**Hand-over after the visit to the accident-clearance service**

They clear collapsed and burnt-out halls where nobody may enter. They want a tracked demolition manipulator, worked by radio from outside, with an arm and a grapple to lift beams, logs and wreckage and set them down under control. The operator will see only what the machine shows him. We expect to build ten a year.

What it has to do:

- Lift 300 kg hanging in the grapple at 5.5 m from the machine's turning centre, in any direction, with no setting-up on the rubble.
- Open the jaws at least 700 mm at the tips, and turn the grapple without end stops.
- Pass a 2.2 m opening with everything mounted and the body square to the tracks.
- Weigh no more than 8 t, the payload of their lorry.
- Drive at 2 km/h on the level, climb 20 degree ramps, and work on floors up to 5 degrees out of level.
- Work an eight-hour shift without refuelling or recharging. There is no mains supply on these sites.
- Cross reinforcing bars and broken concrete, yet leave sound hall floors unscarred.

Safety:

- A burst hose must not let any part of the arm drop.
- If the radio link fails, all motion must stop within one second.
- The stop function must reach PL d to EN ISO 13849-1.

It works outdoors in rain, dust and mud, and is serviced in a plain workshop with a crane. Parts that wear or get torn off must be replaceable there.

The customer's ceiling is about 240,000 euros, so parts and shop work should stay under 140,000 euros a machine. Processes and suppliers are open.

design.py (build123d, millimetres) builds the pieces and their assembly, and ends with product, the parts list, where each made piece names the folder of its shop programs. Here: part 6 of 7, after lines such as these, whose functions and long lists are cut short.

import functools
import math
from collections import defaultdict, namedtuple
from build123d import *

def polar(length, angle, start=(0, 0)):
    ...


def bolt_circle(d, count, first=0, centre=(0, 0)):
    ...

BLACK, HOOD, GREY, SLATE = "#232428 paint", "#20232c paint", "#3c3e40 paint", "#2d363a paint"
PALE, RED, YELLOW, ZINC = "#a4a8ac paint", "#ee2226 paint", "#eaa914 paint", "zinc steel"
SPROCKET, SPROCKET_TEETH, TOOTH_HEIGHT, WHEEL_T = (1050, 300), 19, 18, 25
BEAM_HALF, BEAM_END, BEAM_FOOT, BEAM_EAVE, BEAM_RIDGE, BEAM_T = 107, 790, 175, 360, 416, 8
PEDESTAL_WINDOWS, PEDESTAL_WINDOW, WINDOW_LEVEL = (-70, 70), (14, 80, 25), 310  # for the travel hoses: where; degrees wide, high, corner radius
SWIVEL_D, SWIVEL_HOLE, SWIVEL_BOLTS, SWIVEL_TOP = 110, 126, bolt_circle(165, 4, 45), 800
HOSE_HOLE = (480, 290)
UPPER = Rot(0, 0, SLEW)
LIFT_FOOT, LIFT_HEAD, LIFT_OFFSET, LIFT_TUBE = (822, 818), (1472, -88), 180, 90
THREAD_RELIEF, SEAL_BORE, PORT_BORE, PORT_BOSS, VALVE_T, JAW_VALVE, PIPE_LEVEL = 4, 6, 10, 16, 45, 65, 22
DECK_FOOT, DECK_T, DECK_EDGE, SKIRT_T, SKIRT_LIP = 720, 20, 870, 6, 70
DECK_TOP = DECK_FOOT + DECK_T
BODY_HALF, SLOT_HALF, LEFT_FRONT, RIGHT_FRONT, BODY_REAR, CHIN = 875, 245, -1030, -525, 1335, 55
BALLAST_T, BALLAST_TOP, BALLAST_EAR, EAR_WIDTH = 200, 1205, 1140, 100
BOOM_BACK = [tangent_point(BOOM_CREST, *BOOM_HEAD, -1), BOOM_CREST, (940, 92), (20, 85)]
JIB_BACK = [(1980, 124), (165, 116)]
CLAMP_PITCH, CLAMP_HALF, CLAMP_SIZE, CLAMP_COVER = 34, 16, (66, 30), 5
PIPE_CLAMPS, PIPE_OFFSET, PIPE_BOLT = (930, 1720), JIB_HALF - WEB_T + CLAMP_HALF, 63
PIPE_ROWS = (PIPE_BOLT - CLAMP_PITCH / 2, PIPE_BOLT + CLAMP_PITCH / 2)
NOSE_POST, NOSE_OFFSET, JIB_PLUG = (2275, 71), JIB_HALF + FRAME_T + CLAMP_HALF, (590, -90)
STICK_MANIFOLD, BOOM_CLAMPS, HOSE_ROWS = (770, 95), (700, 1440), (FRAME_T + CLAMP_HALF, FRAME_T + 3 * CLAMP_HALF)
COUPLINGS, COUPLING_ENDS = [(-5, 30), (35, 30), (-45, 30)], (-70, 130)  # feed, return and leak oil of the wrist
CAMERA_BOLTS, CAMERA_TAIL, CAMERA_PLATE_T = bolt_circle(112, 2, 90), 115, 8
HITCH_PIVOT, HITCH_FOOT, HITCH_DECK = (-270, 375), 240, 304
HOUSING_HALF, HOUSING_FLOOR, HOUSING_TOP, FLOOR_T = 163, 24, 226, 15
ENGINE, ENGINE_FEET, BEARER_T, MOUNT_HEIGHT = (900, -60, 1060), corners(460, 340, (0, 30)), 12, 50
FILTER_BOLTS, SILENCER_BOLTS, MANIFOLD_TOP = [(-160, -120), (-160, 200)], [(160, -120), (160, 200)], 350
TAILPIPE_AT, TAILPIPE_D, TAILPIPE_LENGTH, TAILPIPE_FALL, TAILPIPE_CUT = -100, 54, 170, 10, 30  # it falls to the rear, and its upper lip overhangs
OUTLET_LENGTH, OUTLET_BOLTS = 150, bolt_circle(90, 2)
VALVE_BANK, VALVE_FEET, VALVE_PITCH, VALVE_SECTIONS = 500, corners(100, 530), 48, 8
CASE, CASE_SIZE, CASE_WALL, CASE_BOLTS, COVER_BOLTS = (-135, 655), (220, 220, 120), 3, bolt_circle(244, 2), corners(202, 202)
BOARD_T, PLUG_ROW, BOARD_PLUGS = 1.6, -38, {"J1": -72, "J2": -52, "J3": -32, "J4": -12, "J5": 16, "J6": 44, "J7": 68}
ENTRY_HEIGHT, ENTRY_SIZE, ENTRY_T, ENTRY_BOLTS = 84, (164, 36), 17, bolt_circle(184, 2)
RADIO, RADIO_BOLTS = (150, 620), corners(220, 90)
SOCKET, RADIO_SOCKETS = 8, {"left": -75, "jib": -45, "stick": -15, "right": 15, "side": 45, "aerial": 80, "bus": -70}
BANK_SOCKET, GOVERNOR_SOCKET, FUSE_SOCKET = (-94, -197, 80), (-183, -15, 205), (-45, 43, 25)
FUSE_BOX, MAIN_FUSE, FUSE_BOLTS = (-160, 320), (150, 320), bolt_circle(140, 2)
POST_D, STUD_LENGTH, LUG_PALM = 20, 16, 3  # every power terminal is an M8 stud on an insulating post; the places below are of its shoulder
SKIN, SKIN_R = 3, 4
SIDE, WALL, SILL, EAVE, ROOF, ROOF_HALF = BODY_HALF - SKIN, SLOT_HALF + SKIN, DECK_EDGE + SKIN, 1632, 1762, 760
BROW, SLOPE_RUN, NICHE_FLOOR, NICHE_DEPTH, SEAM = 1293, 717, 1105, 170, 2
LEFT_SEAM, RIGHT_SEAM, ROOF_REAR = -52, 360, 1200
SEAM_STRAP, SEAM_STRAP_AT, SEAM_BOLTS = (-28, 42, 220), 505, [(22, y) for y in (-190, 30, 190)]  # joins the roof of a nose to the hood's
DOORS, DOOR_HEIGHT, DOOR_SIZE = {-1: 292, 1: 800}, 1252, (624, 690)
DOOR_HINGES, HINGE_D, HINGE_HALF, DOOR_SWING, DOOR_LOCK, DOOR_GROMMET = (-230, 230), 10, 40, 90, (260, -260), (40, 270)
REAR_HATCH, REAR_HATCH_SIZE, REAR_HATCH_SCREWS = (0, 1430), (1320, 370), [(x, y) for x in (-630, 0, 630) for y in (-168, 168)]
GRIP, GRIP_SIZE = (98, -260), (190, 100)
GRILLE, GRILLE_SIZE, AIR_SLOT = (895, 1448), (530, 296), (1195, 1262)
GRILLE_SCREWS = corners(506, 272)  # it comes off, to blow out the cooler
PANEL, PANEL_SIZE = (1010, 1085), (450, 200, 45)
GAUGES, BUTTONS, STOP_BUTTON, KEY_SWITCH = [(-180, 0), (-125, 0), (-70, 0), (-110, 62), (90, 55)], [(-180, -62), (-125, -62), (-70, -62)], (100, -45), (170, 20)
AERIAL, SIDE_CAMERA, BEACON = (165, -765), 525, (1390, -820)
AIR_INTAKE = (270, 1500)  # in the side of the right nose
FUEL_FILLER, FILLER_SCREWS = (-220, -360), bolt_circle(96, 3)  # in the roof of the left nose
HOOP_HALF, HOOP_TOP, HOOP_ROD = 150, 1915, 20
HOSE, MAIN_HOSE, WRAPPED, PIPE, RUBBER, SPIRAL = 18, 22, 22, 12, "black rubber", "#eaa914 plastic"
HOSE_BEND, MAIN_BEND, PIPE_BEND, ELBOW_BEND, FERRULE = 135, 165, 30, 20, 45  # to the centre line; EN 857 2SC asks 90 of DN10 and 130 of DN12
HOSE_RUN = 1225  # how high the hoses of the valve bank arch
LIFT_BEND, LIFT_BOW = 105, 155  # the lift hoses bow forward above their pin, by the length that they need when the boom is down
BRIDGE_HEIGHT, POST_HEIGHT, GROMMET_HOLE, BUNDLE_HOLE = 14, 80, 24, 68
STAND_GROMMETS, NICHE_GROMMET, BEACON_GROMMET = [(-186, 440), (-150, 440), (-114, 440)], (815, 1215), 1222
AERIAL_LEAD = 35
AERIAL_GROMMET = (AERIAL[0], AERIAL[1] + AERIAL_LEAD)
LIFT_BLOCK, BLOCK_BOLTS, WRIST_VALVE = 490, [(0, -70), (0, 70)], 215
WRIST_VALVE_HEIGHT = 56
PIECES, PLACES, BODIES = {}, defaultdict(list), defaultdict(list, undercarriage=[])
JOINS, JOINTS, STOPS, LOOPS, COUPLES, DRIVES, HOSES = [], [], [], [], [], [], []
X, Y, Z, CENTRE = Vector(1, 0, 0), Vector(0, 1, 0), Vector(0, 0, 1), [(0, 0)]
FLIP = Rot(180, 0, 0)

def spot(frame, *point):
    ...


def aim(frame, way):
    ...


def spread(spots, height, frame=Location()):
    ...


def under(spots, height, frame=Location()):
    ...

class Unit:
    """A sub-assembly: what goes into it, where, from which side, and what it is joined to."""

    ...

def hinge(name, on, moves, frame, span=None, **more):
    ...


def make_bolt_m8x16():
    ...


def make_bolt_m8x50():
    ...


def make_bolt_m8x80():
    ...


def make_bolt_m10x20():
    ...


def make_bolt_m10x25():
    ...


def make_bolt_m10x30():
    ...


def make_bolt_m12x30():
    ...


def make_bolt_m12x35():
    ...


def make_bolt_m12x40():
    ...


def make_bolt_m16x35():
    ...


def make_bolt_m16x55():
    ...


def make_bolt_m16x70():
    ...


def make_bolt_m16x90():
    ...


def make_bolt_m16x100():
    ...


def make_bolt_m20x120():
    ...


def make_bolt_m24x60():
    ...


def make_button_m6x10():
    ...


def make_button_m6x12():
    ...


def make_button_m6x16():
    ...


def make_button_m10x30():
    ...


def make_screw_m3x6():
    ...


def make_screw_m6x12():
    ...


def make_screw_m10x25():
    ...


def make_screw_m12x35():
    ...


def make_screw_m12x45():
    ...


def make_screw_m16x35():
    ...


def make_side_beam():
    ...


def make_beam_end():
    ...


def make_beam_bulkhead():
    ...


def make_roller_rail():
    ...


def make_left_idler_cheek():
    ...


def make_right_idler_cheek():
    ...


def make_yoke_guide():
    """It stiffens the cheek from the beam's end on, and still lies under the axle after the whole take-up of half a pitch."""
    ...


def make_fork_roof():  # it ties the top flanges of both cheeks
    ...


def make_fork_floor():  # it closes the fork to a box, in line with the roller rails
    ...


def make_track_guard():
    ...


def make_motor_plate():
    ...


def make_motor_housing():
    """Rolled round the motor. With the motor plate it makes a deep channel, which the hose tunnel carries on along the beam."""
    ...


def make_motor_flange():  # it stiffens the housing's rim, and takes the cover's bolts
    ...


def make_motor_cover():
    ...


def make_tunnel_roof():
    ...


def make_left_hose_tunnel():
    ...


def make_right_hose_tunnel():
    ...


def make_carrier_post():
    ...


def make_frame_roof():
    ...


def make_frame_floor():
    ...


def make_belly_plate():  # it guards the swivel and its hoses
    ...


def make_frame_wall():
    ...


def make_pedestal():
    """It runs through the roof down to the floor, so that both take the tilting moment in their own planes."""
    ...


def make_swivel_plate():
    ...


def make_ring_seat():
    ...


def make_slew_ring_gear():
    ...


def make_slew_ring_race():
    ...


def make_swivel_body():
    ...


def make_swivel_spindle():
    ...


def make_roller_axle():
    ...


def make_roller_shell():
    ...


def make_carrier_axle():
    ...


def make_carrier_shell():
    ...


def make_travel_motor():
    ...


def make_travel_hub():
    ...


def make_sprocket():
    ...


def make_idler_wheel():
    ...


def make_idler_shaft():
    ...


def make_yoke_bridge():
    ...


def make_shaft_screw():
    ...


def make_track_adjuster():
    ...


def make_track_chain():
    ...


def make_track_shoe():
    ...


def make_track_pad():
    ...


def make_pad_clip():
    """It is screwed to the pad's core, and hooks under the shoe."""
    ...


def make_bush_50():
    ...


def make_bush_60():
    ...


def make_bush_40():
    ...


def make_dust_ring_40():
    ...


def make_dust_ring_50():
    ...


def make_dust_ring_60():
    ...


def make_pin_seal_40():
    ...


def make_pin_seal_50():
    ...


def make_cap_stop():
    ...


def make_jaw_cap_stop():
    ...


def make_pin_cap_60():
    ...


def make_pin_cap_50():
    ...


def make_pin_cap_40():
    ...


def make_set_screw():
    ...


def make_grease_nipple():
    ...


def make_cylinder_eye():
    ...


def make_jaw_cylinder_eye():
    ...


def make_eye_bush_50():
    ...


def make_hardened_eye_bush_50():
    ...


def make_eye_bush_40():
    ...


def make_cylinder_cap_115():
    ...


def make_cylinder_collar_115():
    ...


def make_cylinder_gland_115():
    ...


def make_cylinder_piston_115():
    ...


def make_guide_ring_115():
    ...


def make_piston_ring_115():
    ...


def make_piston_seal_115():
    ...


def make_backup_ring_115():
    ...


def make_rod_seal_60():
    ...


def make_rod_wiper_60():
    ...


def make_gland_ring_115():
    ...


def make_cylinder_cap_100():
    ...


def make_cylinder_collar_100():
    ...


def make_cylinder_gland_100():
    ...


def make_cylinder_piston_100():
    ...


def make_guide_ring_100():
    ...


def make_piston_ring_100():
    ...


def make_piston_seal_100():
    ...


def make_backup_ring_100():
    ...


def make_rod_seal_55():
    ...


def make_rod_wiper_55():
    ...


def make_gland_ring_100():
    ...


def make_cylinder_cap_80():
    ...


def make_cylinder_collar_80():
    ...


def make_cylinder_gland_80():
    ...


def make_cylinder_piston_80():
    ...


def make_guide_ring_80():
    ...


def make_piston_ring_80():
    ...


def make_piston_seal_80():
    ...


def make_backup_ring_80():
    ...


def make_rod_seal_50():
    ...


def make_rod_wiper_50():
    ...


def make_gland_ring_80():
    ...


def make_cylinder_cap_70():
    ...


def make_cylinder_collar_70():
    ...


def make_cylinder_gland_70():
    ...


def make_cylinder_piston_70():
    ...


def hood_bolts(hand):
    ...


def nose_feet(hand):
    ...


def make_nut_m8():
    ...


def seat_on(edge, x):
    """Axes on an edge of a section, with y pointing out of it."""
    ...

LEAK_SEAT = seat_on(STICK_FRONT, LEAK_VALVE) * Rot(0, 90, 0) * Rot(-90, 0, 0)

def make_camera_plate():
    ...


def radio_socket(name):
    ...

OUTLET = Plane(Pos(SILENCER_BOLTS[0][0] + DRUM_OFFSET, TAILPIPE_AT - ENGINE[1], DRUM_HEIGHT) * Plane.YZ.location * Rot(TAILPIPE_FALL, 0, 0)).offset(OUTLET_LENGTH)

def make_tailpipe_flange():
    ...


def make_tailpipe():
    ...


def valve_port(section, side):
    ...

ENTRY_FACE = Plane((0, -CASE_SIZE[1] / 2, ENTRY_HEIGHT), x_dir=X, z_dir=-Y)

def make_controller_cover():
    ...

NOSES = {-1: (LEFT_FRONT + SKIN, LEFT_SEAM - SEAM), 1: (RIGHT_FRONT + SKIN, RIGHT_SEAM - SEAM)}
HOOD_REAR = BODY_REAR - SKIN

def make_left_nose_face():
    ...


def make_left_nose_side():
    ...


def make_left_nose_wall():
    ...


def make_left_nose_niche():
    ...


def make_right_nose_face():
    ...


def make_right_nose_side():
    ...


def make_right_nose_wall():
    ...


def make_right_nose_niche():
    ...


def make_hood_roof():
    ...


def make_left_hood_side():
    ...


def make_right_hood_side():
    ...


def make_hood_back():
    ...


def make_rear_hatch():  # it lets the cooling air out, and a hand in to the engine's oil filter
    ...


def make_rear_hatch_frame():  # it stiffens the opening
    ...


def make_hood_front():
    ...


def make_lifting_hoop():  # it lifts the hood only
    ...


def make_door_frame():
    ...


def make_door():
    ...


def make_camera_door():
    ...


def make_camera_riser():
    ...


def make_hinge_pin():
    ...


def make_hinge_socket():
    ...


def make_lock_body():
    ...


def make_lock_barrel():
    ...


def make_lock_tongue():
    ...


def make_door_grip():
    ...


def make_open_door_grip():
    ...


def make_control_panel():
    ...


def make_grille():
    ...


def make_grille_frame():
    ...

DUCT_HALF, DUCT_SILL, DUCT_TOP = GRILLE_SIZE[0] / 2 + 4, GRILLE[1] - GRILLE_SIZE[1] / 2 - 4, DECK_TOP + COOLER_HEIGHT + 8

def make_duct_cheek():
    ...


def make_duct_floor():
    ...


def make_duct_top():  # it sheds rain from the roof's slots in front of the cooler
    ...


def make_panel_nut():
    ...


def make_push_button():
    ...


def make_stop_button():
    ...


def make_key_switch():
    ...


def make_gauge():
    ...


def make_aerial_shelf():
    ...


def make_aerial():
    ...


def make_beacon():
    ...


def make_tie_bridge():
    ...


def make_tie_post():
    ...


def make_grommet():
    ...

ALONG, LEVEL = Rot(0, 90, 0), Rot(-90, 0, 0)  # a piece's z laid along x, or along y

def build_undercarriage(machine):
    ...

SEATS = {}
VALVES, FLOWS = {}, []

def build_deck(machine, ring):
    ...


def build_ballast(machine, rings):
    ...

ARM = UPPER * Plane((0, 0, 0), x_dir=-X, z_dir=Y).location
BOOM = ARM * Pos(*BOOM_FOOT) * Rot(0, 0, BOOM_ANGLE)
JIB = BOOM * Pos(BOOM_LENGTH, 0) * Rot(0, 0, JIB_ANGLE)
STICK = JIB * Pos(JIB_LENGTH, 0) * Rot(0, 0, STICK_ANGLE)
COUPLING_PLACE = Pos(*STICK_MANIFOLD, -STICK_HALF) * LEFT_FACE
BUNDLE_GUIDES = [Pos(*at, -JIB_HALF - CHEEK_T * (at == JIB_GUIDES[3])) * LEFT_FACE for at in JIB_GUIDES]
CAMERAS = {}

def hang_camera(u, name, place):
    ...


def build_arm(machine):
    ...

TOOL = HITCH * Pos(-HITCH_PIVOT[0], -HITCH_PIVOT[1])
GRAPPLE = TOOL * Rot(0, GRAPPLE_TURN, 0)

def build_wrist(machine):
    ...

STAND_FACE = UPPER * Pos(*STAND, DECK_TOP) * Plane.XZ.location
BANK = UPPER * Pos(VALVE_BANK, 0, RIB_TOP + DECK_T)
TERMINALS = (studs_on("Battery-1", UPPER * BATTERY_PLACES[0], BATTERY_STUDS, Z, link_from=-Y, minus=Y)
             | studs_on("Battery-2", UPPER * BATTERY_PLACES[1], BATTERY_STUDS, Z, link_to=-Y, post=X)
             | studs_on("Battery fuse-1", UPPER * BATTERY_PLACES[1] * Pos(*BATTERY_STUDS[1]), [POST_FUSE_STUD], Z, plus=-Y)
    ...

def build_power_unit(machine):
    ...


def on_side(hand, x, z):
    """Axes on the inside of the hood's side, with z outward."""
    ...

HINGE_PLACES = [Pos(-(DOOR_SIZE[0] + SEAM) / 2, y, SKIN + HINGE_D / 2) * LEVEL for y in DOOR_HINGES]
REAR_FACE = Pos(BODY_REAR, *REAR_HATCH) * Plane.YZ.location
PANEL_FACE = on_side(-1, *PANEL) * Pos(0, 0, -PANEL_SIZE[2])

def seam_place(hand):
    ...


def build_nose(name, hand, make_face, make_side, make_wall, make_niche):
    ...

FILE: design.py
def build_hood():
    u, across = Unit("hood", "deck", UPPER), Plane.YZ.location
    roof = u.put(make_hood_roof)
    left, right = u.put(make_left_hood_side, way=-Z, weld=roof), u.put(make_right_hood_side, way=-Z, weld=roof)
    for hand, side in ((-1, left), (1, right)):
        u.put(make_nut_m8, *spread([at for at in hood_bolts(hand) if at[0] > NOSES[hand][1]], SILL), far=100, weld=side)
    back = u.put(make_hood_back, Pos(HOOD_REAR, 0) * across, way=-Y, far=900, weld=roof + left + right)
    front = u.put(make_hood_front, way=-Z, far=900, weld=roof)
    u.put(make_lifting_hoop, Pos(RIGHT_SEAM - SKIN - HOOP_ROD / 2, 0, ROOF - 120) * across, way=Y, weld=front)
    u.put(make_door_frame, *(on_side(hand, x, DOOR_HEIGHT) * FLIP for hand, x in DOORS.items()), way=[100 * Z, 900 * Y], weld=(*left, *right))
    for hand, side in ((-1, left), (1, right)):
        u.put(make_hinge_pin, *(on_side(hand, DOORS[hand], DOOR_HEIGHT) * place for place in HINGE_PLACES), way=-Y, weld=side)
    u.put(make_rear_hatch_frame, REAR_FACE * Pos(0, 0, -SKIN) * FLIP, way=[100 * Z, 900 * Y], weld=back)
    u.put(make_grille_frame, on_side(-1, *GRILLE) * FLIP, way=[100 * Z, 900 * Y], weld=left)
    u.put(make_control_panel, on_side(-1, *PANEL), way=[-100 * Z, -500 * Y], weld=left)
    weld_ties(u, left, Y, make_tie_post, panel_front=((760, -SIDE, 910), X), panel_rear=((1020, -SIDE, 910), X))
    duct = u.put(make_duct_floor, Pos(GRILLE[0], 0) * across, way=[100 * X, -900 * Y], weld=left)
    duct += u.put(make_duct_top, Pos(GRILLE[0], 0) * across, way=[100 * X, -900 * Y], weld=roof)
    u.put(make_duct_cheek, *(Pos(GRILLE[0] + x, 0) * across for x in (-DUCT_HALF - SKIN, DUCT_HALF)), way=[100 * X, -900 * Y], weld=left + roof + duct)
    aerial = Pos(*AERIAL, ROOF + SKIN)
    u.put(make_aerial_shelf, aerial, weld=roof)
    weld_ties(u, roof, -Z, door_loop=((120, -620, ROOF), Y))
    weld_ties(u, left, Y, beacon_lead=((1270, -SIDE, 1080), Z))
    u.put(make_grille, on_side(-1, *GRILLE))
    u.put(make_button_m6x10, *spread(GRILLE_SCREWS, 2, on_side(-1, *GRILLE)))
    u.put(make_grommet, Pos(*AERIAL_GROMMET, ROOF + SKIN), Pos(BODY_REAR, BEACON[1], BEACON_GROMMET) * ALONG)
    u.put(make_aerial, aerial * Pos(0, 0, CAMERA_PLATE_T))
    u.put(make_screw_m6x12, *spread(bolt_circle(150, 2), CAMERA_PLATE_T + 6, aerial))
    for make, spots in ((make_gauge, GAUGES), (make_push_button, BUTTONS), (make_stop_button, [STOP_BUTTON]), (make_key_switch, [KEY_SWITCH])):
        u.put(make, *spread(spots, 0, PANEL_FACE))
        u.put(make_panel_nut, *under(spots, -SKIN, PANEL_FACE), way=[60 * Z, 500 * Y])
    return u


def hang_door(machine, hand, name):
    """It is dropped onto its hinges standing open. The left one carries the side camera."""
    u, count = Unit(name, name, UPPER * on_side(hand, DOORS[hand], DOOR_HEIGHT)), 1 if hand < 0 else 2
    sheet = u.put(make_camera_door if hand < 0 else make_door)
    u.put(make_open_door_grip if hand < 0 else make_door_grip, Pos(*GRIP), way=-Z, weld=sheet)
    sockets = u.put(make_hinge_socket, *HINGE_PLACES, way=-Y, weld=sheet)
    if hand < 0:
        top = Pos(SIDE_CAMERA - DOORS[hand], EAVE - 12 - DOOR_HEIGHT, SKIN)
        camera = top * Pos(0, 0, CAMERA_TAIL + 1) * LEVEL * Rot(0, 0, 90)
        u.put(make_camera_plate, camera, weld=u.put(make_camera_riser, top, weld=sheet))
        weld_ties(u, sheet, -Z, door=((-170, 130, 0), Y))
        u.put(make_grommet, Pos(*DOOR_GROMMET, SKIN))
        hang_camera(u, "side", camera)
    lock, catch = Pos(*DOOR_LOCK, SKIN), f"{name} lock"
    unit = u.put(make_lock_body, lock) + u.put(make_lock_barrel, lock, body=catch, with_last=True)
    u.put(make_panel_nut, Pos(*DOOR_LOCK) * FLIP)
    axis = u.frame * HINGE_PLACES[0] * FLIP
    machine.take(u, [30 * Y, 300 * Z])
    machine.steps[-1]["turn"] = {"at": axis.position, "axis": aim(axis, Z), "angle": DOOR_SWING - 5}
    hung = machine.within(u.frame * Pos(*DOOR_LOCK, -SKIRT_T) * FLIP, catch)
    tongue = hung.put(make_lock_tongue, far=40)
    hung.put(make_button_m6x10, Pos(0, 0, SKIN), far=40)
    hinge(name, "deck", name, axis, (0, DOOR_SWING), after={catch: 90}, lifts_off=True, holds_by=[*tongue, f"Door frame-{count}"])
    hinge(catch, name, catch, u.frame * lock, (0, 90), holds_by=unit)
    STOPS.append({"joint": name, "at": 0, "between": [*sheet, f"Door frame-{count}"]})
    STOPS.append({"joint": name, "at": DOOR_SWING, "between": [sockets[1], f"Hinge pin-{2 * count}"]})


def build_body(machine):
    u = machine.within(UPPER, "deck")
    u.take(build_nose("left", -1, make_left_nose_face, make_left_nose_side, make_left_nose_wall, make_left_nose_niche))
    u.take(build_nose("right", 1, make_right_nose_face, make_right_nose_side, make_right_nose_wall, make_right_nose_niche))
    u.take(build_hood(), far=1000)
    u.put(make_bolt_m8x16, *under(hood_bolts(-1) + hood_bolts(1), DECK_EDGE - SKIRT_T), far=200)  # straight up through the deck, slewed clear of the tracks
    u.put(make_bolt_m10x30, *under(nose_feet(-1) + nose_feet(1), DECK_FOOT), far=100)
    u.put(make_bolt_m8x16, *(p for hand in NOSES for p in spread(SEAM_BOLTS, SKIN, seam_place(hand))))
    tail = Unit("tailpipe", "deck", UPPER * Pos(*ENGINE) * Pos(0, 0, MANIFOLD_TOP) * OUTLET.location)
    tail.put(make_tailpipe, Pos(0, 0, SKIRT_T), weld=tail.put(make_tailpipe_flange))
    u.take(tail, far=400)
    u.within(tail.frame).put(make_bolt_m8x16, *spread(OUTLET_BOLTS, SKIRT_T))
    u.put(make_rear_hatch, REAR_FACE, way=Z.rotate(Axis.X, TAILPIPE_FALL), far=150)
    u.put(make_button_m6x10, *spread(REAR_HATCH_SCREWS, 2, REAR_FACE))
    u.put(make_beacon, Pos(*BEACON, BALLAST_TOP))
    cover = u.within(STAND_FACE * Pos(*CASE, CASE_SIZE[2]))
    cover.put(make_controller_cover, far=1500)
    cover.put(make_button_m6x12, *spread(COVER_BOLTS, 4), far=1500)
    hang_door(machine, -1, "left door")
    hang_door(machine, 1, "right door")


# ---------------------------------------------------------------- oil lines

BODY_AXES = {"undercarriage": Location(), "deck": ARM, "boom": BOOM, "jib": JIB, "stick": STICK, "hitch": TOOL, "wrist housing": TOOL, "grapple head": GRAPPLE}


def on(body, *points, frame=None):
    return [[body, spot(frame or BODY_AXES[body], *point)] for point in points]


def on_deck(*points):
    return on("deck", *points, frame=UPPER)


def hose(d, finish, *stretches):
    HOSES.append({"d": d, "finish": finish, "through": sum(stretches, [])})


def swept(r, *stretches):
    """Evenly spaced points on a way whose corners are rounded to r. Each goes with the body of the nearest corner."""
    marks = sum(stretches, [])
    points = [at for _, at in marks]
    here, edges = points[0], []
    for before, corner, after in zip(points, points[1:], points[2:]):
        into, onward = (corner - before).normalized(), (after - corner).normalized()
        back = r * math.tan(math.radians(into.get_angle(onward) / 2))
        edges += [Edge.make_line(here, corner - into * back), Edge.make_tangent_arc(corner - into * back, into, corner + onward * back)]
        here = corner + onward * back
    way = Wire([*edges, Edge.make_line(here, points[-1])])
    count = math.ceil(2 * way.length / r)
    return [[min(marks, key=lambda mark: (mark[1] - at).length)[0], at] for at in (way @ (k / count) for k in range(count + 1))]

def ferrule(last, onward):
    """The crimped sleeve on a hose's end."""
    hose(HOSE + 6, ZINC, [last, [last[0], last[1] + (onward[1] - last[1]).normalized() * FERRULE]])


def from_section(section, port):
    """Up from a port of the valve bank, to where the hose turns toward the front."""
    x, y = valve_port(section, port)
    return on("deck", (x, y, 135), frame=BANK) + on_deck((VALVE_BANK + x, y, HOSE_RUN + 15 * port))


def to_valve(name, side, *approach):
    """Into the end of a holding valve, with its ferrule."""
    way = on(f"{name} barrel", *approach, (20 * side, 150 + FERRULE, 34), (20 * side, 150, 34), frame=VALVES[name][0])
    ferrule(way[-1], way[-2])
    return way


def to_elbow(name, *corners):
    """A hose ends in a bent steel fitting where the turn into its valve is too tight for it."""
    way = on(f"{name} barrel", *corners, frame=VALVES[name][0])
    hose(PIPE, ZINC, swept(ELBOW_BEND, way))
    ferrule(*way[:2])
    return way[:1]


def through(body, frame, x, y, way=1):
    return on(body, (x, y, -20 * way), (x, y, 20 * way), frame=frame)


def up_the_boom(section, port, slot, clamps=BOOM_CLAMPS):
    (z, high), hand = slot, math.copysign(1, slot[0])
    wide, holds = hand * (47 + abs(z) * 2 / 3), [p for x in clamps for p in through("boom", BOOM * seat_on(BOOM_BACK, x) * ALONG, -z, high)]
    sag = on("deck", (high - 255 + 8 * port, HOSE_RUN + 15 * port, wide + 25 * hand), (40 + high / 2, 785 + high, wide))
    return swept(HOSE_BEND, from_section(section, port), sag, on("boom", (high - 250, 90 + high, z)), holds[:1]) + holds[1:]


def along_the_jib(side, high, posts=PIPE_CLAMPS):
    return [p for x in posts for p in through("jib", JIB * seat_on(JIB_BACK, x) * Pos(0, 0, side * PIPE_OFFSET) * ALONG, 0, high)]


def over_the_knee(z, high):
    return on("boom", (1600, 155 + high, 0.6 * z), (1765, 268 + high, 0.8 * z)) + on("jib", (-200 - high, 165 + high, z), (40, 165 + high, z))


def lay_arm_hoses():
    for name, (valve, elbow) in VALVES.items():
        hose(PIPE, BLACK, on(f"{name} barrel", (0, JAW_VALVE if name == "jaw" else 150, PIPE_LEVEL), frame=valve), on(f"{name} barrel", (0, 30, PIPE_LEVEL), frame=elbow))
    low, high = HOSE_ROWS
    for port, z in ((-1, 17), (1, 51)):
        clamp, x, y = through("knee barrel", SEATS["knee band"], port * CLAMP_PITCH / 2, 0, -1), 72 - 13 * port, 15 + 13 * port
        hose(HOSE, RUBBER, up_the_boom(1, port, (-z, low), BOOM_CLAMPS[:1]),
             on("boom", (930 - z, 122, -z - 35), (1040 - z, 70, -112), (1160 - z, -70, -108)), clamp[:1],
             swept(HOSE_BEND, clamp[1:], on("knee barrel", (x, 300 - z, 62), frame=VALVES["knee"][0]), to_elbow("knee", (x, y + 70, 42), (x, y, 34), (32, y, 34))))
        hose(HOSE, RUBBER, up_the_boom(7, port, (z, high)), over_the_knee(56 * port, high), on("jib", (220, 205, 78 * port), (570, 198, 96 * port)),
             along_the_jib(port, PIPE_ROWS[1], PIPE_CLAMPS[:1]), on("jib", (1120, 290, 92 * port)), to_valve("crowd", -port, (-50 * port, 370, 25)))
    nose = {side: through("jib", JIB * Pos(*NOSE_POST, side * NOSE_OFFSET) * ALONG, 0, PIPE_ROWS[0]) for side in (-1, 1)}
    grey = on("jib", (2385, 95, -128), (2415, 30, -140))
    grey += on("stick", (200, 35, -130), (315, -120, -150), (424, -159, -170), (517, -76, -175), (589, 127, -165))
    hose(HOSE, RUBBER, up_the_boom(6, -1, (17, low)), over_the_knee(-56, low),
         on("jib", (220, 178, -70), (570, 168, -92)), along_the_jib(-1, PIPE_ROWS[0]), on("jib", (2060, 155, -108)), nose[-1], grey[:1])
    hose(30, "#4c5156 plastic", grey, on("tool barrel", (10, 305, 85), (-55, 265, 55), frame=VALVES["tool"][0]), to_elbow("tool", (-62, 170, 34), (-62, 95, 34), (-32, 95, 34)))
    ferrule(grey[0], nose[-1][1])
    hose(HOSE, RUBBER, up_the_boom(6, 1, (51, low)), over_the_knee(56, low),
         on("jib", (220, 178, 70), (570, 168, 92)), along_the_jib(1, PIPE_ROWS[0]), on("jib", (2060, 155, 108)), nose[1])
    hose(WRAPPED, SPIRAL, nose[1][1:], on("jib", (2420, 70, 115)),
         on("stick", (200, 160, 105), (357, 216, 110), (475, 340, 115), (576, 390, 115), (644, 335, 95), (650, 275, 20), (670, 290, -70)),
         to_valve("tool", 1))


def lay_wrist_hoses():
    top = HITCH_DECK + FLOOR_T + WRIST_VALVE_HEIGHT
    elbows = {1: on("jib", (2259, -10, -160)) + on("stick", (96, 92, -170), (263, 196, -150), (459, 221, -125), (600, 145, -108)),
              -1: on("jib", (2165, -40, -150), (2178, -130, -150), (2135, -265, -145), (2040, -390, -140))
              + on("stick", (459, -377, -140), (545, -302, -135), (558, -190, -125), (480, -40, -112), (495, 55, -105), (600, 80, -105))}
    for port, z in ((-1, -17), (1, -51)):
        guides = [through("jib", JIB * guide, -14 * port, 42) for guide in BUNDLE_GUIDES]
        slot = on("stick", *((*COUPLINGS[port < 0], z) for z in (COUPLING_ENDS[0] - 25, *COUPLING_ENDS, COUPLING_ENDS[1] + 30)), frame=STICK * COUPLING_PLACE)
        hose(HOSE, RUBBER, up_the_boom(0, port, (z, HOSE_ROWS[1])), over_the_knee(-88 - 11 * port, HOSE_ROWS[1]), on("jib", (261, 150 + 14 * port, -125)), guides[0][:1])
        hose(28, SPIRAL, guides[0], on("jib", (685, 14 * port - 20, -132)), guides[1], on("jib", (1250, 14 * port - 76, -132)), *guides[2:], elbows[port], slot[:2])
        hose(WRAPPED, SPIRAL, slot[2:], on("stick", (1125, 45 + 13 * port, -150), (1331, 12 * port - 26, -175), (1515, 12 * port - 84, -185)),
             on("hitch", (-300, 313 + 16 * port, -200), (-215, 250 + 12 * port, -205), (-100, 253 + 12 * port, -205), (90, 385 + 15 * port, -203), (165, 460 + 14 * port, -140),
                (WRIST_VALVE - 15 * port - 10, top + 80 + 10 * port, -65), (WRIST_VALVE - 15 * port, top + 25, -40), (WRIST_VALVE - 15 * port, top, -40)))
        hose(9, RUBBER, on("hitch", (WRIST_VALVE - 40, top - 20, 15 * port), (90, top - 20, 15 * port), (52, top - 35, 15 * port), (40, HITCH_DECK, 15 * port)))
        hose(9, RUBBER, on("wrist housing", (255, 165, 5 * port), (235, 115, 10 * port), (190, 92, 14 * port), (100, 92, 14 * port), (32, 92, 14 * port)))
        hose(9, RUBBER, on("wrist housing", (255, 165, 5 * port), (240, 115, 25 + 6 * port), (200, 88, 38 + 7 * port), (150 + 9 * port, 82, 90), (136 + 12 * port, 80, HOUSING_HALF),
                            (115 + 12 * port, 78, 215 + 8 * port), (50 + 15 * port, 60, 225 + 15 * port), (40 + 15 * port, 23, 225 + 15 * port)))
        hose(9, RUBBER, on("grapple head", (0, -70, 20 * port), (0, -80, 55 * port), (-10, -125, 74 * port)),
             on("jaw barrel", (0, -165, 55 * port), (0, -169, 28 * port), frame=GRAPPLE))
    # The wrist's leak oil comes up in the wrap of the return hose, passes a check valve, and joins the return above the couplings
    leak = on("stick", *((*COUPLINGS[2], z) for z in (COUPLING_ENDS[0] - 25, *COUPLING_ENDS, COUPLING_ENDS[1] + 30)), frame=STICK * COUPLING_PLACE)
    valve = on("stick", (25, 45, 22), (25, 16, 22), (40, 0, 22), (75, 3, 22), frame=STICK * LEAK_SEAT)
    hose(14, SPIRAL, on("stick", (600, 145, -108)), leak[:2])
    hose(10, ZINC, leak[2:], on("stick", (968, 160, -85), (975, 168, -45)), valve[:2])
    hose(14, RUBBER, valve[2:], on("stick", (1065, 115, -100), (1125, 45, -140)))
    # The two hoses of the rotator and the two of the jaws share one wrap
    hose(24, SPIRAL, on("hitch", (WRIST_VALVE + 20, top, 0), (WRIST_VALVE + 28, top + 35, 0), (300, 448, 0), (390, 414, 0)),
         on("wrist housing", (455, 313, 0), (421, 224, 0), (345, 192, 0), (287, 180, 0), (255, 165, 0)))


def lay_lift_hoses(name, side, port):
    """A steel pipe makes the tight turn into the holding valve, so that the hose comes straight up beside the barrel."""
    beside = functools.partial(on, f"{name} barrel", frame=VALVES[name][0])
    x, out, top, z = 75 * side, 17 - 23 * port, 385 - 12 * port, (30 - 13 * port) * side
    hose(PIPE, BLACK, swept(PIPE_BEND, beside((20 * side * port, 150, 34), (20 * side * port, top, 34), (x, top, out), (x, 270, out))))
    over = on("deck", (LIFT_FOOT[0] - 15, LIFT_FOOT[1] + LIFT_TUBE / 2 + 12, z + 20 * side))
    way = swept(LIFT_BEND, beside((x, 270, out), (x, 190, out), ((115 + 12 * port) * side, -55, LIFT_BOW)), over,
                on("deck", (LIFT_BLOCK + 115, DECK_TOP + 30, z), (LIFT_BLOCK + 35, DECK_TOP + 30, z)))
    hose(HOSE, RUBBER, way)
    ferrule(*way[:2])


def lay_travel_hose(d, side, out, up):
    """From the swivel through the pedestal's window, the frame's grommet and the tunnel, into the motor's housing."""
    (y, z), angle = HOSE_HOLE, PEDESTAL_WINDOWS[1] + out / 7
    start, corner = polar(SWIVEL_D / 2, side * angle), polar((y + out) / math.sin(math.radians(angle)), side * angle)
    hose(d, RUBBER, swept(MAIN_BEND, on("undercarriage", (*start, WINDOW_LEVEL + 20 + up), (*corner, z + up), (BEAM_END - 150, side * (y + out), z + up),
                                        (SPROCKET[0] - 120, side * (y + out - 20), z + up - 20), (SPROCKET[0] - 55, side * (y + out - 20), z + up - 20))))


def lay_deck_hoses():
    for port in (-1, 1):
        run, (x, z) = HOSE_RUN + 15 * port, (-227 - 35 * port, 11 * port - 24)
        hose(MAIN_HOSE, RUBBER, swept(MAIN_BEND, from_section(4, port), on("deck", (110, run, 13 * port), (110, DECK_TOP + 30, 13 * port), (LIFT_BLOCK - 35, DECK_TOP + 30, 25 * port))))
        hose(HOSE, RUBBER, swept(HOSE_BEND, from_section(3, port), on("deck", (x, run + 45, z), (x, DECK_TOP + 335, z))))
        for side, name, section in ((-1, "left", 2), (1, "right", 5)):
            lay_lift_hoses(f"{name} lift", side, port)
            hose(MAIN_HOSE, RUBBER, swept(MAIN_BEND, from_section(section, port), on("deck", (20 * port, run, 50 * side), (20 * port, SWIVEL_TOP, 22 * side))))
            lay_travel_hose(MAIN_HOSE, side, -7, 13 * port)
    hose(68, RUBBER, on_deck((287, 650, 854), (410, 645, 862), (700, 515, 1045), (842, 500, 1060)))  # tank to pump
    hose(26, RUBBER, swept(200, on_deck((842, 435, 1060), (500, 530, 940), (500, 250, 935))))  # pump to valves
    hose(10, RUBBER, on_deck((875, 500, 1160), (720, 470, 1140), (500, 400, 985), (465, 300, 960), (465, 250, 960)))  # load sensing
    hose(26, RUBBER, on_deck((520, -250, 935), (530, -305, 932), (640, -390, 890), (680, -480, 852), (680, -540, 850)))  # valves to cooler
    hose(26, RUBBER, on_deck((650, -540, 1550), (640, -400, 1550), (540, -100, 1490), (430, 330, 1370), (250, 436, 1337), (140, 440, 1335)))  # cooler to filter
    hose(68, RUBBER, swept(150, on_deck((AIR_INTAKE[0], SIDE - 80, AIR_INTAKE[1]), (AIR_INTAKE[0], 600, AIR_INTAKE[1]), (420, 380, 1525), (420, 65, 1525), (590, 65, 1525))))  # outside air to its filter
    hose(60, RUBBER, on_deck((*FUEL_FILLER, ROOF - 82), (-226, -362, 1620), (-354, -413, 1410), (-360, -415, 1352)))  # filler to fuel tank
    hose(14, RUBBER, on_deck((-315, -645, 1314), (-260, -640, 1305), (-228, -627, 1250), (-226, -625, 1191)))  # pick-up to fuel filter
    hose(14, RUBBER, on_deck((-226, -585, 1191), (-215, -560, 1250), (-180, -480, 1220), (-130, -380, 900), (0, -320, 775), (300, -305, 765),
                             (590, -305, 775), (690, -305, 900), (695, -250, 1020), (750, -200, 1050)))  # filter to engine
    hose(10, RUBBER, on_deck((750, -230, 1050), (712, -275, 1020), (708, -325, 900), (600, -325, 775), (300, -325, 765), (0, -340, 775),
                             (-120, -405, 900), (-160, -560, 1250), (-240, -638, 1330), (-315, -645, 1332)))  # fuel return
    hose(38, RUBBER, on_deck((950, -350, 1470), (960, -395, 1495), (1000, -455, 1545), (1020, -540, 1555)))  # coolant to the radiator
    hose(38, RUBBER, on_deck((1120, -540, 900), (1122, -440, 915), (1120, -365, 995), (1100, -322, 1060), (1050, -310, 1080)))  # and back
    # The cases of pump, slew motor and travel motors drain to a port of their own, past the return filter
    hose(HOSE, RUBBER, on_deck((900, 555, 1110), (860, 640, 1140), (600, 675, 1280), (280, 675, 1338), (152, 675, 1340)))
    hose(14, RUBBER, on_deck((237, 60, 1050), (240, 150, 1080), (265, 300, 1160), (230, 560, 1315), (144, 658, 1340)))
    hose(14, RUBBER, on_deck((0, 0, SWIVEL_TOP), (-15, 0, 950), (-25, 10, 1100), (-20, 130, 1150), (-45, 275, 1185), (-55, 340, 1305), (-10, 590, 1335), (112, 663, 1340)))
    for side in (-1, 1):
        lay_travel_hose(14, side, 12, 0)
    for k, (x, y) in enumerate(GAUGES):
        hose(5, RUBBER, on("deck", (x, y, -25), (x - 8, y, -60), (x - 70, y, -78), frame=UPPER * PANEL_FACE),
             on_deck((635, -748, 1130 + 6 * k), (585, -690, 1130 + 6 * k), (590, -540, 1130 + 6 * k), (608, -400, 1130 + 6 * k), (550 - 14 * k, -270, 1070), (530 - 20 * k, -225, 980)))


# ---------------------------------------------------------------- wiring

TIES, HARNESSES = {}, []
BUS, CORE_COLOURS = ["GND", "CAN_H", "CAN_L"], ["white", "brown", "yellow", "green", "grey", "pink", "blue", "red"]
ENTRY = STAND_FACE * Pos(*CASE) * ENTRY_FACE.location
ENTRIES = {f"entry {ref}": {"by": "Cable entry-1", "at": spot(ENTRY, x, 0, ENTRY_T / 2), "along": aim(ENTRY, Z)} for ref, x in BOARD_PLUGS.items()}


def weld_ties(u, host, out, make=make_tie_bridge, far=30, **ties):
    """Each tie bridge is given by its foot and the way along it."""
    for name, (foot, along) in ties.items():
        place = Plane(foot, x_dir=along, z_dir=along.cross(out)).location
        TIES[name] = (u.put(make, place, way=Y, far=far, weld=host)[0], u.frame * place * Pos(0, BRIDGE_HEIGHT if make is make_tie_bridge else POST_HEIGHT))


def end(copy, by, frame, at, out, row=None, **more):
    return {"on": copy, "by": by, "at": spot(frame, *at), "out": aim(frame, out), **({"row": aim(frame, row)} if row else {}), **more}


def plug(ref):
    return {"board": "Controller board-1", "ref": ref, "keyed": "numbered sleeve"}  # J2 and J3 have their pins in the same order


def bus(start, finish, nets, amps, kind="screened cable"):
    """Supply and return, the twisted CAN pair, then signals."""
    cores = [[net, str(k), str(k), colour, amps if k < 3 else 0.1] for k, (net, colour) in enumerate(zip(nets, CORE_COLOURS), 1)]
    return {"kind": f"{len(nets)}x0.75 {kind}", "d": 5 + len(nets) / 2, "from": start, "to": finish, "cores": cores}


def video(name):
    return {"kind": "M12 camera cable, flex", "d": 6, "from": f"{name} socket", "to": f"{name} camera", "amps": 0.5}


def video_ends(name, **more):
    return {f"{name} socket": end("Radio unit-1", "M12 8", STAND_FACE * Pos(*RADIO), *radio_socket(name), X, keyed="coloured ring"),
            f"{name} camera": end(CAMERAS[name][0], "M12 8", CAMERAS[name][1], (55, 0, -30), X, Z, **more)}


def harness(name, after, bundle, ends, *runs, later=(), **content):
    """The ends and holds named in `later` are closed once the hood is on."""
    stops = [stop for run in runs for stop in (run["via"] if isinstance(run, dict) else run) if isinstance(stop, str)]
    holds = {stop: {"tie": TIES[stop][0], "at": spot(TIES[stop][1], 0, bundle / 2), "along": aim(TIES[stop][1], X)} for stop in stops if stop in TIES}
    holds |= {stop: ENTRIES[stop] for stop in stops if stop in ENTRIES}
    for stop in later:
        (ends | holds)[stop]["after"] = "Beacon-1"
    HARNESSES.append({"name": name, "after": after, "ends": ends, "runs": list(runs), **content, "holds": holds})


def wire_batteries():
    up = functools.partial(spot, UPPER)
    lugs = {name: end(copy, "ring M8", place, (0, 0, 0), X, Z) for name, (copy, place, _) in TERMINALS.items()}
    lugs["second_minus"] = end("Battery-1", "ring M8", TERMINALS["minus"][1], (0, 0, LUG_PALM), Y, Z)

    def lead(name, net, size, amps, start, finish, *way):
        harness(name, "@control stand", 12, {"a": lugs[start], "b": lugs[finish]}, ["a", *way, "b"], wires=[[net, "a.1", "b.1", size, amps]])

    lead("Battery link", "MID", "25 mm2 black", 45, "link_from", "link_to", 285, up(170, -830, 954))
    lead("Battery plus", "BATTERY", "25 mm2 red", 45, "plus", "switch_in", 200)
    lead("Main fuse feed", "SWITCHED", "25 mm2 red", 45, "switch_out", "fuse_in", 300)
    lead("Starter", "+24V", "25 mm2 red", 45, "to_starter", "starter", 195, "starter_lead", 550, up(625, -360, 1180), up(630, -100, 1085))
    lead("Earth", "GND", "25 mm2 black", 45, "minus", "earth", 585, up(130, -445, 880), "earth_lead", 835, up(635, -375, 855), up(615, -250, 1000), up(610, 50, 1170))
    lead("Fuse feed", "+24V", "25 mm2 red", 9, "to_box", "box_feed", 215)
    lead("Fuse return", "GND", "6 mm2 black", 9, "second_minus", "box_return", 175)


def wire_controller():
    face = functools.partial(spot, STAND_FACE)
    harness("Supply", "@control stand", 6, {"fuse": end("Fuse box-1", "Deutsch 2", STAND_FACE * Pos(*FUSE_BOX), FUSE_SOCKET, Y, X), "board": plug("J1")},
            ["fuse", 170, "entry J1", 130, "board"],
            cables=[{"kind": "2x1.5 cable", "d": 7, "from": "fuse", "to": "board", "cores": [["+24V", "1", "1", "red", 7.5], ["GND", "2", "2", "black", 7.5]]}])
    harness("Radio", "@control stand", 7, {"board": plug("J7"), "radio": end("Radio unit-1", "Deutsch 8", STAND_FACE * Pos(*RADIO), *radio_socket("bus"), X)},
            ["board", 135, "entry J7", 285, face(5, 430, 62), "radio"], cables=[bus("board", "radio", ["RADIO", *BUS, "STOP_A", "STOP_B", "CHAIN_A", "CHAIN_B"], 3, "control cable")])
    harness("Drives", "@control stand", 13,
            {"bank plug": plug("J3"), "engine plug": plug("J4"), "bank": end("Valve bank-1", "Deutsch 4", BANK, BANK_SOCKET, -Y, X),
             "governor": end("Engine-1", "Deutsch 6", UPPER * Pos(*ENGINE), GOVERNOR_SOCKET, -X, Y)},
            ["bank plug", 135, "entry J3", 295, face(*STAND_GROMMETS[1], -2), "drives"], ["engine plug", 135, "entry J4", 260, face(*STAND_GROMMETS[2], -2), "drives"],
            ["drives", 350, "bank"], ["drives", 260, "governor_lead", 390, "governor"],
            cables=[bus("bank plug", "bank", ["SAFE", *BUS], 2.4), bus("engine plug", "governor", ["SAFE", *BUS, "CRANK", "GLOW"], 0.7)])
    switches = {"KEY": ("Key switch-1", KEY_SWITCH, 40), "START": ("Push button-1", BUTTONS[0], 35), "HALT": ("Push button-2", BUTTONS[1], 35),
                "RESET": ("Push button-3", BUTTONS[2], 35), "STOP": ("Stop button-1", STOP_BUTTON, 45)}
    contacts = [("AUX", "PILOT", "KEY", 1), *((name, "AUX", name, 1) for name in ("START", "HALT", "RESET")), ("STOP_A", "AUX", "STOP", 1), ("STOP_B", "AUX", "STOP", 3)]
    harness("Panel", f"Panel nut-{len(PLACES[make_panel_nut.title])}", 10,
            {"board": plug("J5"), "lamp plug": plug("J6"), "lamp": end("Beacon-1", "lead", UPPER * Pos(*BEACON), (-30, 0, BEACON_GROMMET), -X, Y, pitch=3),
             **{name: end(copy, "screw", UPPER * PANEL_FACE, (*at, -depth), -Z, X, pitch=5) for name, (copy, at, depth) in switches.items()}},
            {"via": ["board", 135, "entry J5", 190, "panel_top"], "cover": "shrink"}, {"via": ["lamp plug", 135, "entry J6", 180, "panel_top"], "cover": "shrink"},
            {"via": ["panel_top", 465, face(-40, 200, 25), "panel_foot", 420, "panel_deck", 240, "panel_front", 270, "panel_rear"], "cover": "braid"},
            *({"via": ["panel_front", length, name], "cover": "sleeve"} for name, length in (("START", 165), ("HALT", 205), ("RESET", 255))),
            *({"via": ["panel_rear", length, name], "cover": "sleeve"} for name, length in (("STOP", 195), ("KEY", 305))),
            {"via": ["panel_rear", 360, "beacon_lead", 200, "lamp"], "cover": "sleeve"},
            later=("board", "lamp plug", "entry J5", "entry J6", "lamp", "panel_top", "panel_foot", "panel_deck"),
            wires=[wire for k, (net, feed, name, pin) in enumerate(contacts, 1) for wire in
                   ([net, f"board.{k}", f"{name}.{pin}", "AWG20 blue", 0.5], [feed, f"board.{k + 6}", f"{name}.{pin + 1}", "AWG20 red", 0.5])]
            + [["AUX", "lamp plug.1", "lamp.1", "AWG20 red", 0.25], ["BEACON", "lamp plug.2", "lamp.2", "AWG20 black", 0.25]])


def wire_cameras():
    up, face = functools.partial(spot, UPPER), functools.partial(spot, STAND_FACE)
    jib, stick, tool = (functools.partial(spot, frame) for frame in (JIB, STICK, TOOL))
    niche = {hand: up(front + NICHE_DEPTH, hand * NICHE_GROMMET[0], NICHE_GROMMET[1]) for hand, (front, _) in NOSES.items()}
    harness("Left camera", "@left nose", 6, video_ends("left"), ["left socket", 655, "left_roof", 785, "left_side", 515, niche[-1], "left camera"], cables=[video("left")])
    harness("Right camera", "@right nose", 6, video_ends("right"), ["right socket", 1100, up(460, -200, 1640), up(430, 250, 1700), "right_roof", 785, "right_side", 425, niche[1], "right camera"],
            cables=[video("right")])
    harness("Side camera", "@left door", 6, video_ends("side", exit=aim(UPPER, -X)),
            ["side socket", 600, "door_loop", 585, "door", 515, up(DOORS[-1] + DOOR_GROMMET[0], -SIDE, DOOR_HEIGHT + DOOR_GROMMET[1]), "side camera"], cables=[video("side")])
    harness("Aerial", "Beacon-1", 5, {"radio": end("Radio unit-1", "SMA", STAND_FACE * Pos(*RADIO), *radio_socket("aerial"), X),
                                      "aerial": end("Aerial-1", "lead", UPPER * Pos(*AERIAL), (0, AERIAL_LEAD, ROOF + SKIN + CAMERA_PLATE_T), -Z)},
            ["radio", 645, up(400, -600, 1620), "aerial"], cables=[{"kind": "coax", "d": 5, "from": "radio", "to": "aerial"}])
    top = HITCH_DECK + FLOOR_T + WRIST_VALVE_HEIGHT
    harness("Arm", "@control stand", 13,
            {**video_ends("jib"), **video_ends("stick"), "board": plug("J2"), "wrist": end("Wrist valve-1", "M12 4", TOOL, (WRIST_VALVE, top + SOCKET, 40), Y, X)},
            ["board", 135, "entry J2", 270, face(*STAND_GROMMETS[0], -2), "arm_down"], ["jib socket", 195, "arm_top"], ["stick socket", 220, "arm_top"], ["arm_top", 455, "arm_down"],
            ["arm_down", 305, "beam_left", 290, "beam_right", 280, "cheek"],
            {"via": ["cheek", 795, "boom_foot", 525, "boom_middle", 525, "boom_head", 1025, jib(-30, 30, 180), "jib_rear"], "cover": "spiral"},
            ["jib_rear", 540, jib(780, -110, 135), "jib_belly", 300, jib(1120, -175, 30), "jib camera"],
            {"via": ["jib_rear", 360, "jib_first", 365, "jib_middle", 365, "jib_last", 360, "jib_nose", 980, stick(-20, 60, 175), "stick_heel", 515, "stick_middle"], "cover": "spiral"},
            ["stick_heel", 425, stick(560, -40, 110), stick(575, -120, 30), "stick camera"],
            {"via": ["stick_middle", 1330, stick(1058, -280, 170), stick(1200, -300, 175), stick(1330, -30, 185), "hitch", 315, tool(205, 490, 110), "wrist"], "cover": "yellow spiral"},
            cables=[video("jib"), video("stick"), bus("board", "wrist", ["ARM", "GND", "ARM_H", "ARM_L"], 1, "screened robot cable")])


def build():
    machine = Unit("machine", "undercarriage", Location())
    build_ballast(machine, build_deck(machine, build_undercarriage(machine)))
    build_arm(machine)
    build_wrist(machine)
    build_power_unit(machine)
    build_body(machine)
    for lay in (lay_deck_hoses, lay_arm_hoses, lay_wrist_hoses, wire_batteries, wire_controller, wire_cameras):
        lay()
    return machine.steps


if __name__ == "__main__":
    order = build()
    assembly = Compound(children=[
        *[place * make_bolt_m8x16() for place in PLACES["Bolt M8x16"]],  # Bolt M8x16
        *[place * make_bolt_m8x50() for place in PLACES["Bolt M8x50"]],  # Bolt M8x50
        *[place * make_bolt_m8x80() for place in PLACES["Bolt M8x80"]],  # Bolt M8x80
        *[place * make_bolt_m10x20() for place in PLACES["Bolt M10x20"]],  # Bolt M10x20
        *[place * make_bolt_m10x25() for place in PLACES["Bolt M10x25"]],  # Bolt M10x25
        *[place * make_bolt_m10x30() for place in PLACES["Bolt M10x30"]],  # Bolt M10x30
        *[place * make_bolt_m12x30() for place in PLACES["Bolt M12x30"]],  # Bolt M12x30
        *[place * make_bolt_m12x35() for place in PLACES["Bolt M12x35"]],  # Bolt M12x35
        *[place * make_bolt_m12x40() for place in PLACES["Bolt M12x40"]],  # Bolt M12x40
        *[place * make_bolt_m16x35() for place in PLACES["Bolt M16x35"]],  # Bolt M16x35
        *[place * make_bolt_m16x55() for place in PLACES["Bolt M16x55"]],  # Bolt M16x55
        *[place * make_bolt_m16x70() for place in PLACES["Bolt M16x70"]],  # Bolt M16x70
        *[place * make_bolt_m16x90() for place in PLACES["Bolt M16x90"]],  # Bolt M16x90
        *[place * make_bolt_m16x100() for place in PLACES["Bolt M16x100"]],  # Bolt M16x100
        *[place * make_bolt_m20x120() for place in PLACES["Bolt M20x120"]],  # Bolt M20x120
        *[place * make_bolt_m24x60() for place in PLACES["Bolt M24x60"]],  # Bolt M24x60
        *[place * make_button_m6x10() for place in PLACES["Button M6x10"]],  # Button M6x10
        *[place * make_button_m6x12() for place in PLACES["Button M6x12"]],  # Button M6x12
        *[place * make_button_m6x16() for place in PLACES["Button M6x16"]],  # Button M6x16
        *[place * make_button_m10x30() for place in PLACES["Button M10x30"]],  # Button M10x30
        *[place * make_screw_m3x6() for place in PLACES["Screw M3x6"]],  # Screw M3x6
        *[place * make_screw_m6x12() for place in PLACES["Screw M6x12"]],  # Screw M6x12
        *[place * make_screw_m10x25() for place in PLACES["Screw M10x25"]],  # Screw M10x25
        *[place * make_screw_m12x35() for place in PLACES["Screw M12x35"]],  # Screw M12x35
        *[place * make_screw_m12x45() for place in PLACES["Screw M12x45"]],  # Screw M12x45
        *[place * make_screw_m16x35() for place in PLACES["Screw M16x35"]],  # Screw M16x35
        *[place * make_side_beam() for place in PLACES["Side beam"]],  # Side beam
        *[place * make_beam_end() for place in PLACES["Beam end"]],  # Beam end
        *[place * make_beam_bulkhead() for place in PLACES["Beam bulkhead"]],  # Beam bulkhead
        *[place * make_roller_rail() for place in PLACES["Roller rail"]],  # Roller rail
        *[place * make_left_idler_cheek() for place in PLACES["Left idler cheek"]],  # Left idler cheek
        *[place * make_right_idler_cheek() for place in PLACES["Right idler cheek"]],  # Right idler cheek
        *[place * make_yoke_guide() for place in PLACES["Yoke guide"]],  # Yoke guide
        *[place * make_fork_roof() for place in PLACES["Fork roof"]],  # Fork roof
        *[place * make_fork_floor() for place in PLACES["Fork floor"]],  # Fork floor
        *[place * make_track_guard() for place in PLACES["Track guard"]],  # Track guard
        *[place * make_motor_plate() for place in PLACES["Motor plate"]],  # Motor plate
        *[place * make_motor_housing() for place in PLACES["Motor housing"]],  # Motor housing
        *[place * make_motor_flange() for place in PLACES["Motor flange"]],  # Motor flange
        *[place * make_motor_cover() for place in PLACES["Motor cover"]],  # Motor cover
        *[place * make_tunnel_roof() for place in PLACES["Tunnel roof"]],  # Tunnel roof
        *[place * make_left_hose_tunnel() for place in PLACES["Left hose tunnel"]],  # Left hose tunnel
        *[place * make_right_hose_tunnel() for place in PLACES["Right hose tunnel"]],  # Right hose tunnel
        *[place * make_carrier_post() for place in PLACES["Carrier post"]],  # Carrier post
        *[place * make_frame_roof() for place in PLACES["Frame roof"]],  # Frame roof
        *[place * make_frame_floor() for place in PLACES["Frame floor"]],  # Frame floor
        *[place * make_belly_plate() for place in PLACES["Belly plate"]],  # Belly plate
        *[place * make_frame_wall() for place in PLACES["Frame wall"]],  # Frame wall
        *[place * make_pedestal() for place in PLACES["Pedestal"]],  # Pedestal
        *[place * make_swivel_plate() for place in PLACES["Swivel plate"]],  # Swivel plate
        *[place * make_ring_seat() for place in PLACES["Ring seat"]],  # Ring seat
        *[place * make_slew_ring_gear() for place in PLACES["Slew ring gear"]],  # Slew ring gear
        *[place * make_slew_ring_race() for place in PLACES["Slew ring race"]],  # Slew ring race
        *[place * make_swivel_body() for place in PLACES["Swivel body"]],  # Swivel body
        *[place * make_swivel_spindle() for place in PLACES["Swivel spindle"]],  # Swivel spindle
        *[place * make_roller_axle() for place in PLACES["Roller axle"]],  # Roller axle
        *[place * make_roller_shell() for place in PLACES["Roller shell"]],  # Roller shell
        *[place * make_carrier_axle() for place in PLACES["Carrier axle"]],  # Carrier axle
        *[place * make_carrier_shell() for place in PLACES["Carrier shell"]],  # Carrier shell
        *[place * make_travel_motor() for place in PLACES["Travel motor"]],  # Travel motor
        *[place * make_travel_hub() for place in PLACES["Travel hub"]],  # Travel hub
        *[place * make_sprocket() for place in PLACES["Sprocket"]],  # Sprocket
        *[place * make_idler_wheel() for place in PLACES["Idler wheel"]],  # Idler wheel
        *[place * make_idler_shaft() for place in PLACES["Idler shaft"]],  # Idler shaft
        *[place * make_yoke_bridge() for place in PLACES["Yoke bridge"]],  # Yoke bridge
        *[place * make_shaft_screw() for place in PLACES["Shaft screw"]],  # Shaft screw
        *[place * make_track_adjuster() for place in PLACES["Track adjuster"]],  # Track adjuster
        *[place * make_track_chain() for place in PLACES["Track chain"]],  # Track chain
        *[place * make_track_shoe() for place in PLACES["Track shoe"]],  # Track shoe
        *[place * make_track_pad() for place in PLACES["Track pad"]],  # Track pad
        *[place * make_pad_clip() for place in PLACES["Pad clip"]],  # Pad clip

        *[place * make_bush_50() for place in PLACES["Bush 50"]],  # Bush 50
        *[place * make_bush_60() for place in PLACES["Bush 60"]],  # Bush 60
        *[place * make_bush_40() for place in PLACES["Bush 40"]],  # Bush 40
        *[place * make_dust_ring_40() for place in PLACES["Dust ring 40"]],  # Dust ring 40
        *[place * make_dust_ring_50() for place in PLACES["Dust ring 50"]],  # Dust ring 50
        *[place * make_dust_ring_60() for place in PLACES["Dust ring 60"]],  # Dust ring 60
        *[place * make_pin_seal_40() for place in PLACES["Pin seal 40"]],  # Pin seal 40
        *[place * make_pin_seal_50() for place in PLACES["Pin seal 50"]],  # Pin seal 50
        *[place * make_cap_stop() for place in PLACES["Cap stop"]],  # Cap stop
        *[place * make_jaw_cap_stop() for place in PLACES["Jaw cap stop"]],  # Jaw cap stop
        *[place * make_pin_cap_60() for place in PLACES["Pin cap 60"]],  # Pin cap 60
        *[place * make_pin_cap_50() for place in PLACES["Pin cap 50"]],  # Pin cap 50
        *[place * make_pin_cap_40() for place in PLACES["Pin cap 40"]],  # Pin cap 40
        *[place * make_set_screw() for place in PLACES["Set screw"]],  # Set screw
        *[place * make_grease_nipple() for place in PLACES["Grease nipple"]],  # Grease nipple
        *[place * make_cylinder_eye() for place in PLACES["Cylinder eye"]],  # Cylinder eye
        *[place * make_jaw_cylinder_eye() for place in PLACES["Jaw cylinder eye"]],  # Jaw cylinder eye
        *[place * make_eye_bush_50() for place in PLACES["Eye bush 50"]],  # Eye bush 50
        *[place * make_hardened_eye_bush_50() for place in PLACES["Hardened eye bush 50"]],  # Hardened eye bush 50
        *[place * make_eye_bush_40() for place in PLACES["Eye bush 40"]],  # Eye bush 40
        *[place * make_cylinder_cap_115() for place in PLACES["Cylinder cap 115"]],  # Cylinder cap 115
        *[place * make_cylinder_collar_115() for place in PLACES["Cylinder collar 115"]],  # Cylinder collar 115
        *[place * make_cylinder_gland_115() for place in PLACES["Cylinder gland 115"]],  # Cylinder gland 115
        *[place * make_cylinder_piston_115() for place in PLACES["Cylinder piston 115"]],  # Cylinder piston 115
        *[place * make_guide_ring_115() for place in PLACES["Guide ring 115"]],  # Guide ring 115
        *[place * make_piston_ring_115() for place in PLACES["Piston ring 115"]],  # Piston ring 115
        *[place * make_piston_seal_115() for place in PLACES["Piston seal 115"]],  # Piston seal 115
        *[place * make_backup_ring_115() for place in PLACES["Backup ring 115"]],  # Backup ring 115
        *[place * make_rod_seal_60() for place in PLACES["Rod seal 60"]],  # Rod seal 60
        *[place * make_rod_wiper_60() for place in PLACES["Rod wiper 60"]],  # Rod wiper 60
        *[place * make_gland_ring_115() for place in PLACES["Gland ring 115"]],  # Gland ring 115
        *[place * make_cylinder_cap_100() for place in PLACES["Cylinder cap 100"]],  # Cylinder cap 100
        *[place * make_cylinder_collar_100() for place in PLACES["Cylinder collar 100"]],  # Cylinder collar 100
        *[place * make_cylinder_gland_100() for place in PLACES["Cylinder gland 100"]],  # Cylinder gland 100
        *[place * make_cylinder_piston_100() for place in PLACES["Cylinder piston 100"]],  # Cylinder piston 100
        *[place * make_guide_ring_100() for place in PLACES["Guide ring 100"]],  # Guide ring 100
        *[place * make_piston_ring_100() for place in PLACES["Piston ring 100"]],  # Piston ring 100
        *[place * make_piston_seal_100() for place in PLACES["Piston seal 100"]],  # Piston seal 100
        *[place * make_backup_ring_100() for place in PLACES["Backup ring 100"]],  # Backup ring 100
        *[place * make_rod_seal_55() for place in PLACES["Rod seal 55"]],  # Rod seal 55
        *[place * make_rod_wiper_55() for place in PLACES["Rod wiper 55"]],  # Rod wiper 55
        *[place * make_gland_ring_100() for place in PLACES["Gland ring 100"]],  # Gland ring 100
        *[place * make_cylinder_cap_80() for place in PLACES["Cylinder cap 80"]],  # Cylinder cap 80
        *[place * make_cylinder_collar_80() for place in PLACES["Cylinder collar 80"]],  # Cylinder collar 80
        *[place * make_cylinder_gland_80() for place in PLACES["Cylinder gland 80"]],  # Cylinder gland 80
        *[place * make_cylinder_piston_80() for place in PLACES["Cylinder piston 80"]],  # Cylinder piston 80
        *[place * make_guide_ring_80() for place in PLACES["Guide ring 80"]],  # Guide ring 80
        *[place * make_piston_ring_80() for place in PLACES["Piston ring 80"]],  # Piston ring 80
        *[place * make_piston_seal_80() for place in PLACES["Piston seal 80"]],  # Piston seal 80
        *[place * make_backup_ring_80() for place in PLACES["Backup ring 80"]],  # Backup ring 80
        *[place * make_rod_seal_50() for place in PLACES["Rod seal 50"]],  # Rod seal 50
        *[place * make_rod_wiper_50() for place in PLACES["Rod wiper 50"]],  # Rod wiper 50
        *[place * make_gland_ring_80() for place in PLACES["Gland ring 80"]],  # Gland ring 80
        *[place * make_cylinder_cap_70() for place in PLACES["Cylinder cap 70"]],  # Cylinder cap 70
        *[place * make_cylinder_collar_70() for place in PLACES["Cylinder collar 70"]],  # Cylinder collar 70
        *[place * make_cylinder_gland_70() for place in PLACES["Cylinder gland 70"]],  # Cylinder gland 70
        *[place * make_cylinder_piston_70() for place in PLACES["Cylinder piston 70"]],  # Cylinder piston 70
